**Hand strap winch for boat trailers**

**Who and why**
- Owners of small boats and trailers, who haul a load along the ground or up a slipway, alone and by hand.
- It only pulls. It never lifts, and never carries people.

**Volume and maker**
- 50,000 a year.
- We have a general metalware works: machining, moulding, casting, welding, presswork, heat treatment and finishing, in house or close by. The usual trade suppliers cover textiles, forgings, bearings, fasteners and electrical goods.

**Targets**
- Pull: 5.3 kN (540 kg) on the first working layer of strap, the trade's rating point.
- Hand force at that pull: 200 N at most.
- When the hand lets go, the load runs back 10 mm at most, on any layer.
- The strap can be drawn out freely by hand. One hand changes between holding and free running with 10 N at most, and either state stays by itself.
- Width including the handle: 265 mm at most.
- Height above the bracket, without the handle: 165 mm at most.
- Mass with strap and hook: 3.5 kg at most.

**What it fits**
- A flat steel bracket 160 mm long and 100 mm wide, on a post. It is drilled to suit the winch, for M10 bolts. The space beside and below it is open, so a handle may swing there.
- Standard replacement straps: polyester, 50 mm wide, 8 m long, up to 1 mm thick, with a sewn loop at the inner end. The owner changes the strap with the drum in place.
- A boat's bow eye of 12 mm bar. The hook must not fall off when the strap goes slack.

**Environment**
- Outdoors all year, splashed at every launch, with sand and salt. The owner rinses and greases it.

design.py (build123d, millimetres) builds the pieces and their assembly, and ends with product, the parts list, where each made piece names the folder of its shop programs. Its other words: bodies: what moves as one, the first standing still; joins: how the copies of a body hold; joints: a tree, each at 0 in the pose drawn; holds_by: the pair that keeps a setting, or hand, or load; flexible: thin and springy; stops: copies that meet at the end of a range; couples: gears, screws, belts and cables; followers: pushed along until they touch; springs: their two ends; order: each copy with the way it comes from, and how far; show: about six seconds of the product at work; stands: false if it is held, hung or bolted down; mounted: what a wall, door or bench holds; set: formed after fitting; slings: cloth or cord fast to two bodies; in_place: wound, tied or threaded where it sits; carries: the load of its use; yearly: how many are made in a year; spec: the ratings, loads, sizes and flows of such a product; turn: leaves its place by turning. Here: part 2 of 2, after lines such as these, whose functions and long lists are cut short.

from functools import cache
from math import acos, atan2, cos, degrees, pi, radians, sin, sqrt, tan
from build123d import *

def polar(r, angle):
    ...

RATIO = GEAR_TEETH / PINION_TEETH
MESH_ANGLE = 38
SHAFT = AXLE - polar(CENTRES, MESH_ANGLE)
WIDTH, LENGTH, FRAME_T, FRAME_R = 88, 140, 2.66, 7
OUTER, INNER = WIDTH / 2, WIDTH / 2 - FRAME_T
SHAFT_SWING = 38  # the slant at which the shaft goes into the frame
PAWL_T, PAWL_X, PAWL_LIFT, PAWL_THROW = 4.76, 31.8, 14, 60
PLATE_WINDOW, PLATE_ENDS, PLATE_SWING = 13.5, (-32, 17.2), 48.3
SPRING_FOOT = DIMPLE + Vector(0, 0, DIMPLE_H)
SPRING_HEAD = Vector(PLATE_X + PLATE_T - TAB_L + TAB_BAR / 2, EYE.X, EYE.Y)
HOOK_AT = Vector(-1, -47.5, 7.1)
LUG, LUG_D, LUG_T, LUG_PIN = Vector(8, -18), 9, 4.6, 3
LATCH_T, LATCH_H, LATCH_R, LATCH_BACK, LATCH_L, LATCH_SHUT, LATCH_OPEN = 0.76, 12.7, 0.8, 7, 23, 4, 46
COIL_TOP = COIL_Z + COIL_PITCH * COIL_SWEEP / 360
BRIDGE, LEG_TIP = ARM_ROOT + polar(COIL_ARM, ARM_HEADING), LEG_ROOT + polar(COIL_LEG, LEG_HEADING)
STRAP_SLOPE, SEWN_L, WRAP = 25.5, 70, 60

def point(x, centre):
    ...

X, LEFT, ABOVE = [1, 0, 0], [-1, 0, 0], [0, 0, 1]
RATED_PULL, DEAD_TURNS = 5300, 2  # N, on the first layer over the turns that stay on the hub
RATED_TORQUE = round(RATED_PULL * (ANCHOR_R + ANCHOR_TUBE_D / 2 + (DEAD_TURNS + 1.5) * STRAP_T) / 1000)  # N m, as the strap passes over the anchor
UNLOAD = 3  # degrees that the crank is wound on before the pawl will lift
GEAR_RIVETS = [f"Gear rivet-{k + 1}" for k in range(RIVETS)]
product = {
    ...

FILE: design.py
    "followers": [{"joint": "pawl", "between": ["Pawl-1", "Pinion-1"], "toward": -1},
                  {"joint": "plate", "between": ["Latch plate-1", "Bush-2"], "toward": 1}],
    "springs": [{"copy": "Pawl spring-1", "from": ["frame", SPRING_FOOT], "to": ["plate", SPRING_HEAD]},
                {"copy": "Latch spring-1", "from": ["hook", HOOK_AT + LUG + BRIDGE], "to": ["latch", HOOK_AT + LUG + LEG_TIP + Vector(0, 0, COIL_TOP)]}],
    "slings": [["Strap end-1", "drum", "hook"]],
    "order": [
        {"put": ["Frame-1"]},
        {"group": "drive", "steps": [
            {"put": ["Shaft-1"]},
            {"put": ["Pinion-1"], "from": X, "travel": 50}]},
        # The plain end goes aslant into the left cheek's empty hole, 50 too far; the shaft is swung into line and drawn back through the right cheek
        {"put": ["@drive"], "turn": {"at": point(FRAME_T / 2 - OUTER, SHAFT), "axis": ABOVE, "angle": -SHAFT_SWING},
         "path": [polar(16, -SHAFT_SWING), [0, 0, 90]]},
        # The bushes are pressed in over its ends, with the cheeks backed up. Bushes, sleeve, teeth and pawl pivot are greased as they go in
        {"put": ["Bush-1"], "from": LEFT, "travel": 20},
        {"put": ["Bush-2"], "from": X, "travel": 45},
        {"put": ["Circlip-1"], "from": X, "travel": 30},
        {"group": "drum", "steps": [
            {"put": ["Hub-1"]},
            {"put": ["Right flange-1"], "from": X, "travel": 30},
            {"put": ["Left flange-1"], "from": LEFT, "travel": 30},
            {"put": ["Drum gear-1"], "from": X, "travel": 20},
            {"put": GEAR_RIVETS, "from": X, "travel": 20},
            {"put": ["Sleeve-1"], "from": LEFT, "travel": 90}]},
        {"put": ["@drum"], "from": point(0, polar(1, MESH_ANGLE)), "travel": 120},
        {"put": ["Axle bolt-1"], "from": LEFT, "travel": 110},
        {"put": ["Axle nut-1"], "from": X, "travel": 20},  # 20 N m: it clamps the cheeks on the sleeve, and the hub stays free
        {"group": "ratchet", "steps": [
            {"put": ["Pawl-1"]},
            {"put": ["Pawl washer-1"], "from": X, "travel": 20},
            {"put": ["Latch plate-1"], "from": X, "travel": 20},
            {"put": ["Pawl rivet-1"], "from": X, "travel": 20},
            {"put": ["Spacer-1"], "from": LEFT, "travel": 20},
            {"put": ["Pawl collar-1"], "from": X, "travel": 20}]},
        {"put": ["@ratchet"], "path": [[0, -5, 3], [0, -60, 0]]},
        {"put": ["Pawl bolt-1"], "from": LEFT, "travel": 110},
        {"put": ["Pawl nut-1"], "from": X, "travel": 20},
        {"put": ["Pawl spring-1"], "from": [0, -1, 0.5], "travel": 40},
        # The webbing is passed through the latched hook's eye and stitched; its other loop is then threaded under the spacer
        {"group": "hook", "steps": [
            {"put": ["Hook-1"]},
            {"put": ["Latch spring-1"], "from": [1, -0.5, 0], "travel": 20},
            {"put": ["Hook latch-1"], "from": [0.25, 1, 0], "travel": 45},
            {"put": ["Latch rivet-1"], "from": ABOVE, "travel": 20}]},
        {"put": ["@hook"], "from": ABOVE, "travel": 30},
        {"put": ["Strap end-1"], "in_place": "threaded"},
        # The inner loop is laid on the hub, the anchor goes through it, and the turns are wound on after that
        {"put": ["Strap roll-1"], "in_place": "wound"},
        {"put": ["Anchor tube-1"], "from": LEFT, "travel": 75},
        {"put": ["Anchor bolt-1"], "from": X, "travel": 85},
        {"put": ["Anchor nut-1"], "from": LEFT, "travel": 25},
        {"group": "crank", "steps": [
            {"put": ["Crank arm-1"]},
            {"put": ["Grip-1"], "from": X, "travel": 20},
            {"put": ["Grip screw-1"], "from": X, "travel": 110},
            {"put": ["Grip nut-1"], "from": LEFT, "travel": 20}]},
        {"put": ["Saddle-1"], "from": X, "travel": 30},
        {"put": ["@crank"], "from": X, "travel": 30},
        {"put": ["Crank nut-1"], "from": X, "travel": 20},
    ],
    "stops": [{"joint": "latch", "at": 0, "between": ["Hook latch-1", "Hook-1"]},
              {"joint": "pawl", "at": PAWL_THROW, "between": ["Latch plate-1", "Bush-2"]},
              {"joint": "plate", "at": -PLATE_SWING, "between": ["Latch plate-1", "Pawl collar-1"]}],
    "show": [
        {"move": {"crank": 360 + UNLOAD, "grip": 360}, "seconds": 3, "steady": True},
        {"move": {"pawl": PAWL_THROW}, "seconds": 0.6},
        {"move": {"crank": UNLOAD, "grip": 0, "pawl": PAWL_THROW}, "seconds": 1.4},
        {"move": {"pawl": PAWL_LIFT / 2}, "seconds": 0.6},
        {"move": {"crank": 0, "latch": LATCH_OPEN}, "seconds": 0.4},
        {"move": {"latch": 0}, "seconds": 0.4},
    ],

    "spec": {"size": [240, None, None], "grams": 2900,
             "loads": [{"joint": "drum", "newton_metres": RATED_TORQUE}],
             "work": [{"drive": "crank", "by": "arm", "out": "drum", "travel": 360 / RATIO, "newtons": 1000 * RATED_TORQUE}]},
    # The rating holds for the first layer; on the full roll, as drawn, the same torque pulls half of it
    "carries": [{"on": ["Hook-1"], "newtons": RATED_PULL, "way": point(0, polar(-1, STRAP_SLOPE))}],
    "stands": False, "mounted": ["Frame-1"],
}
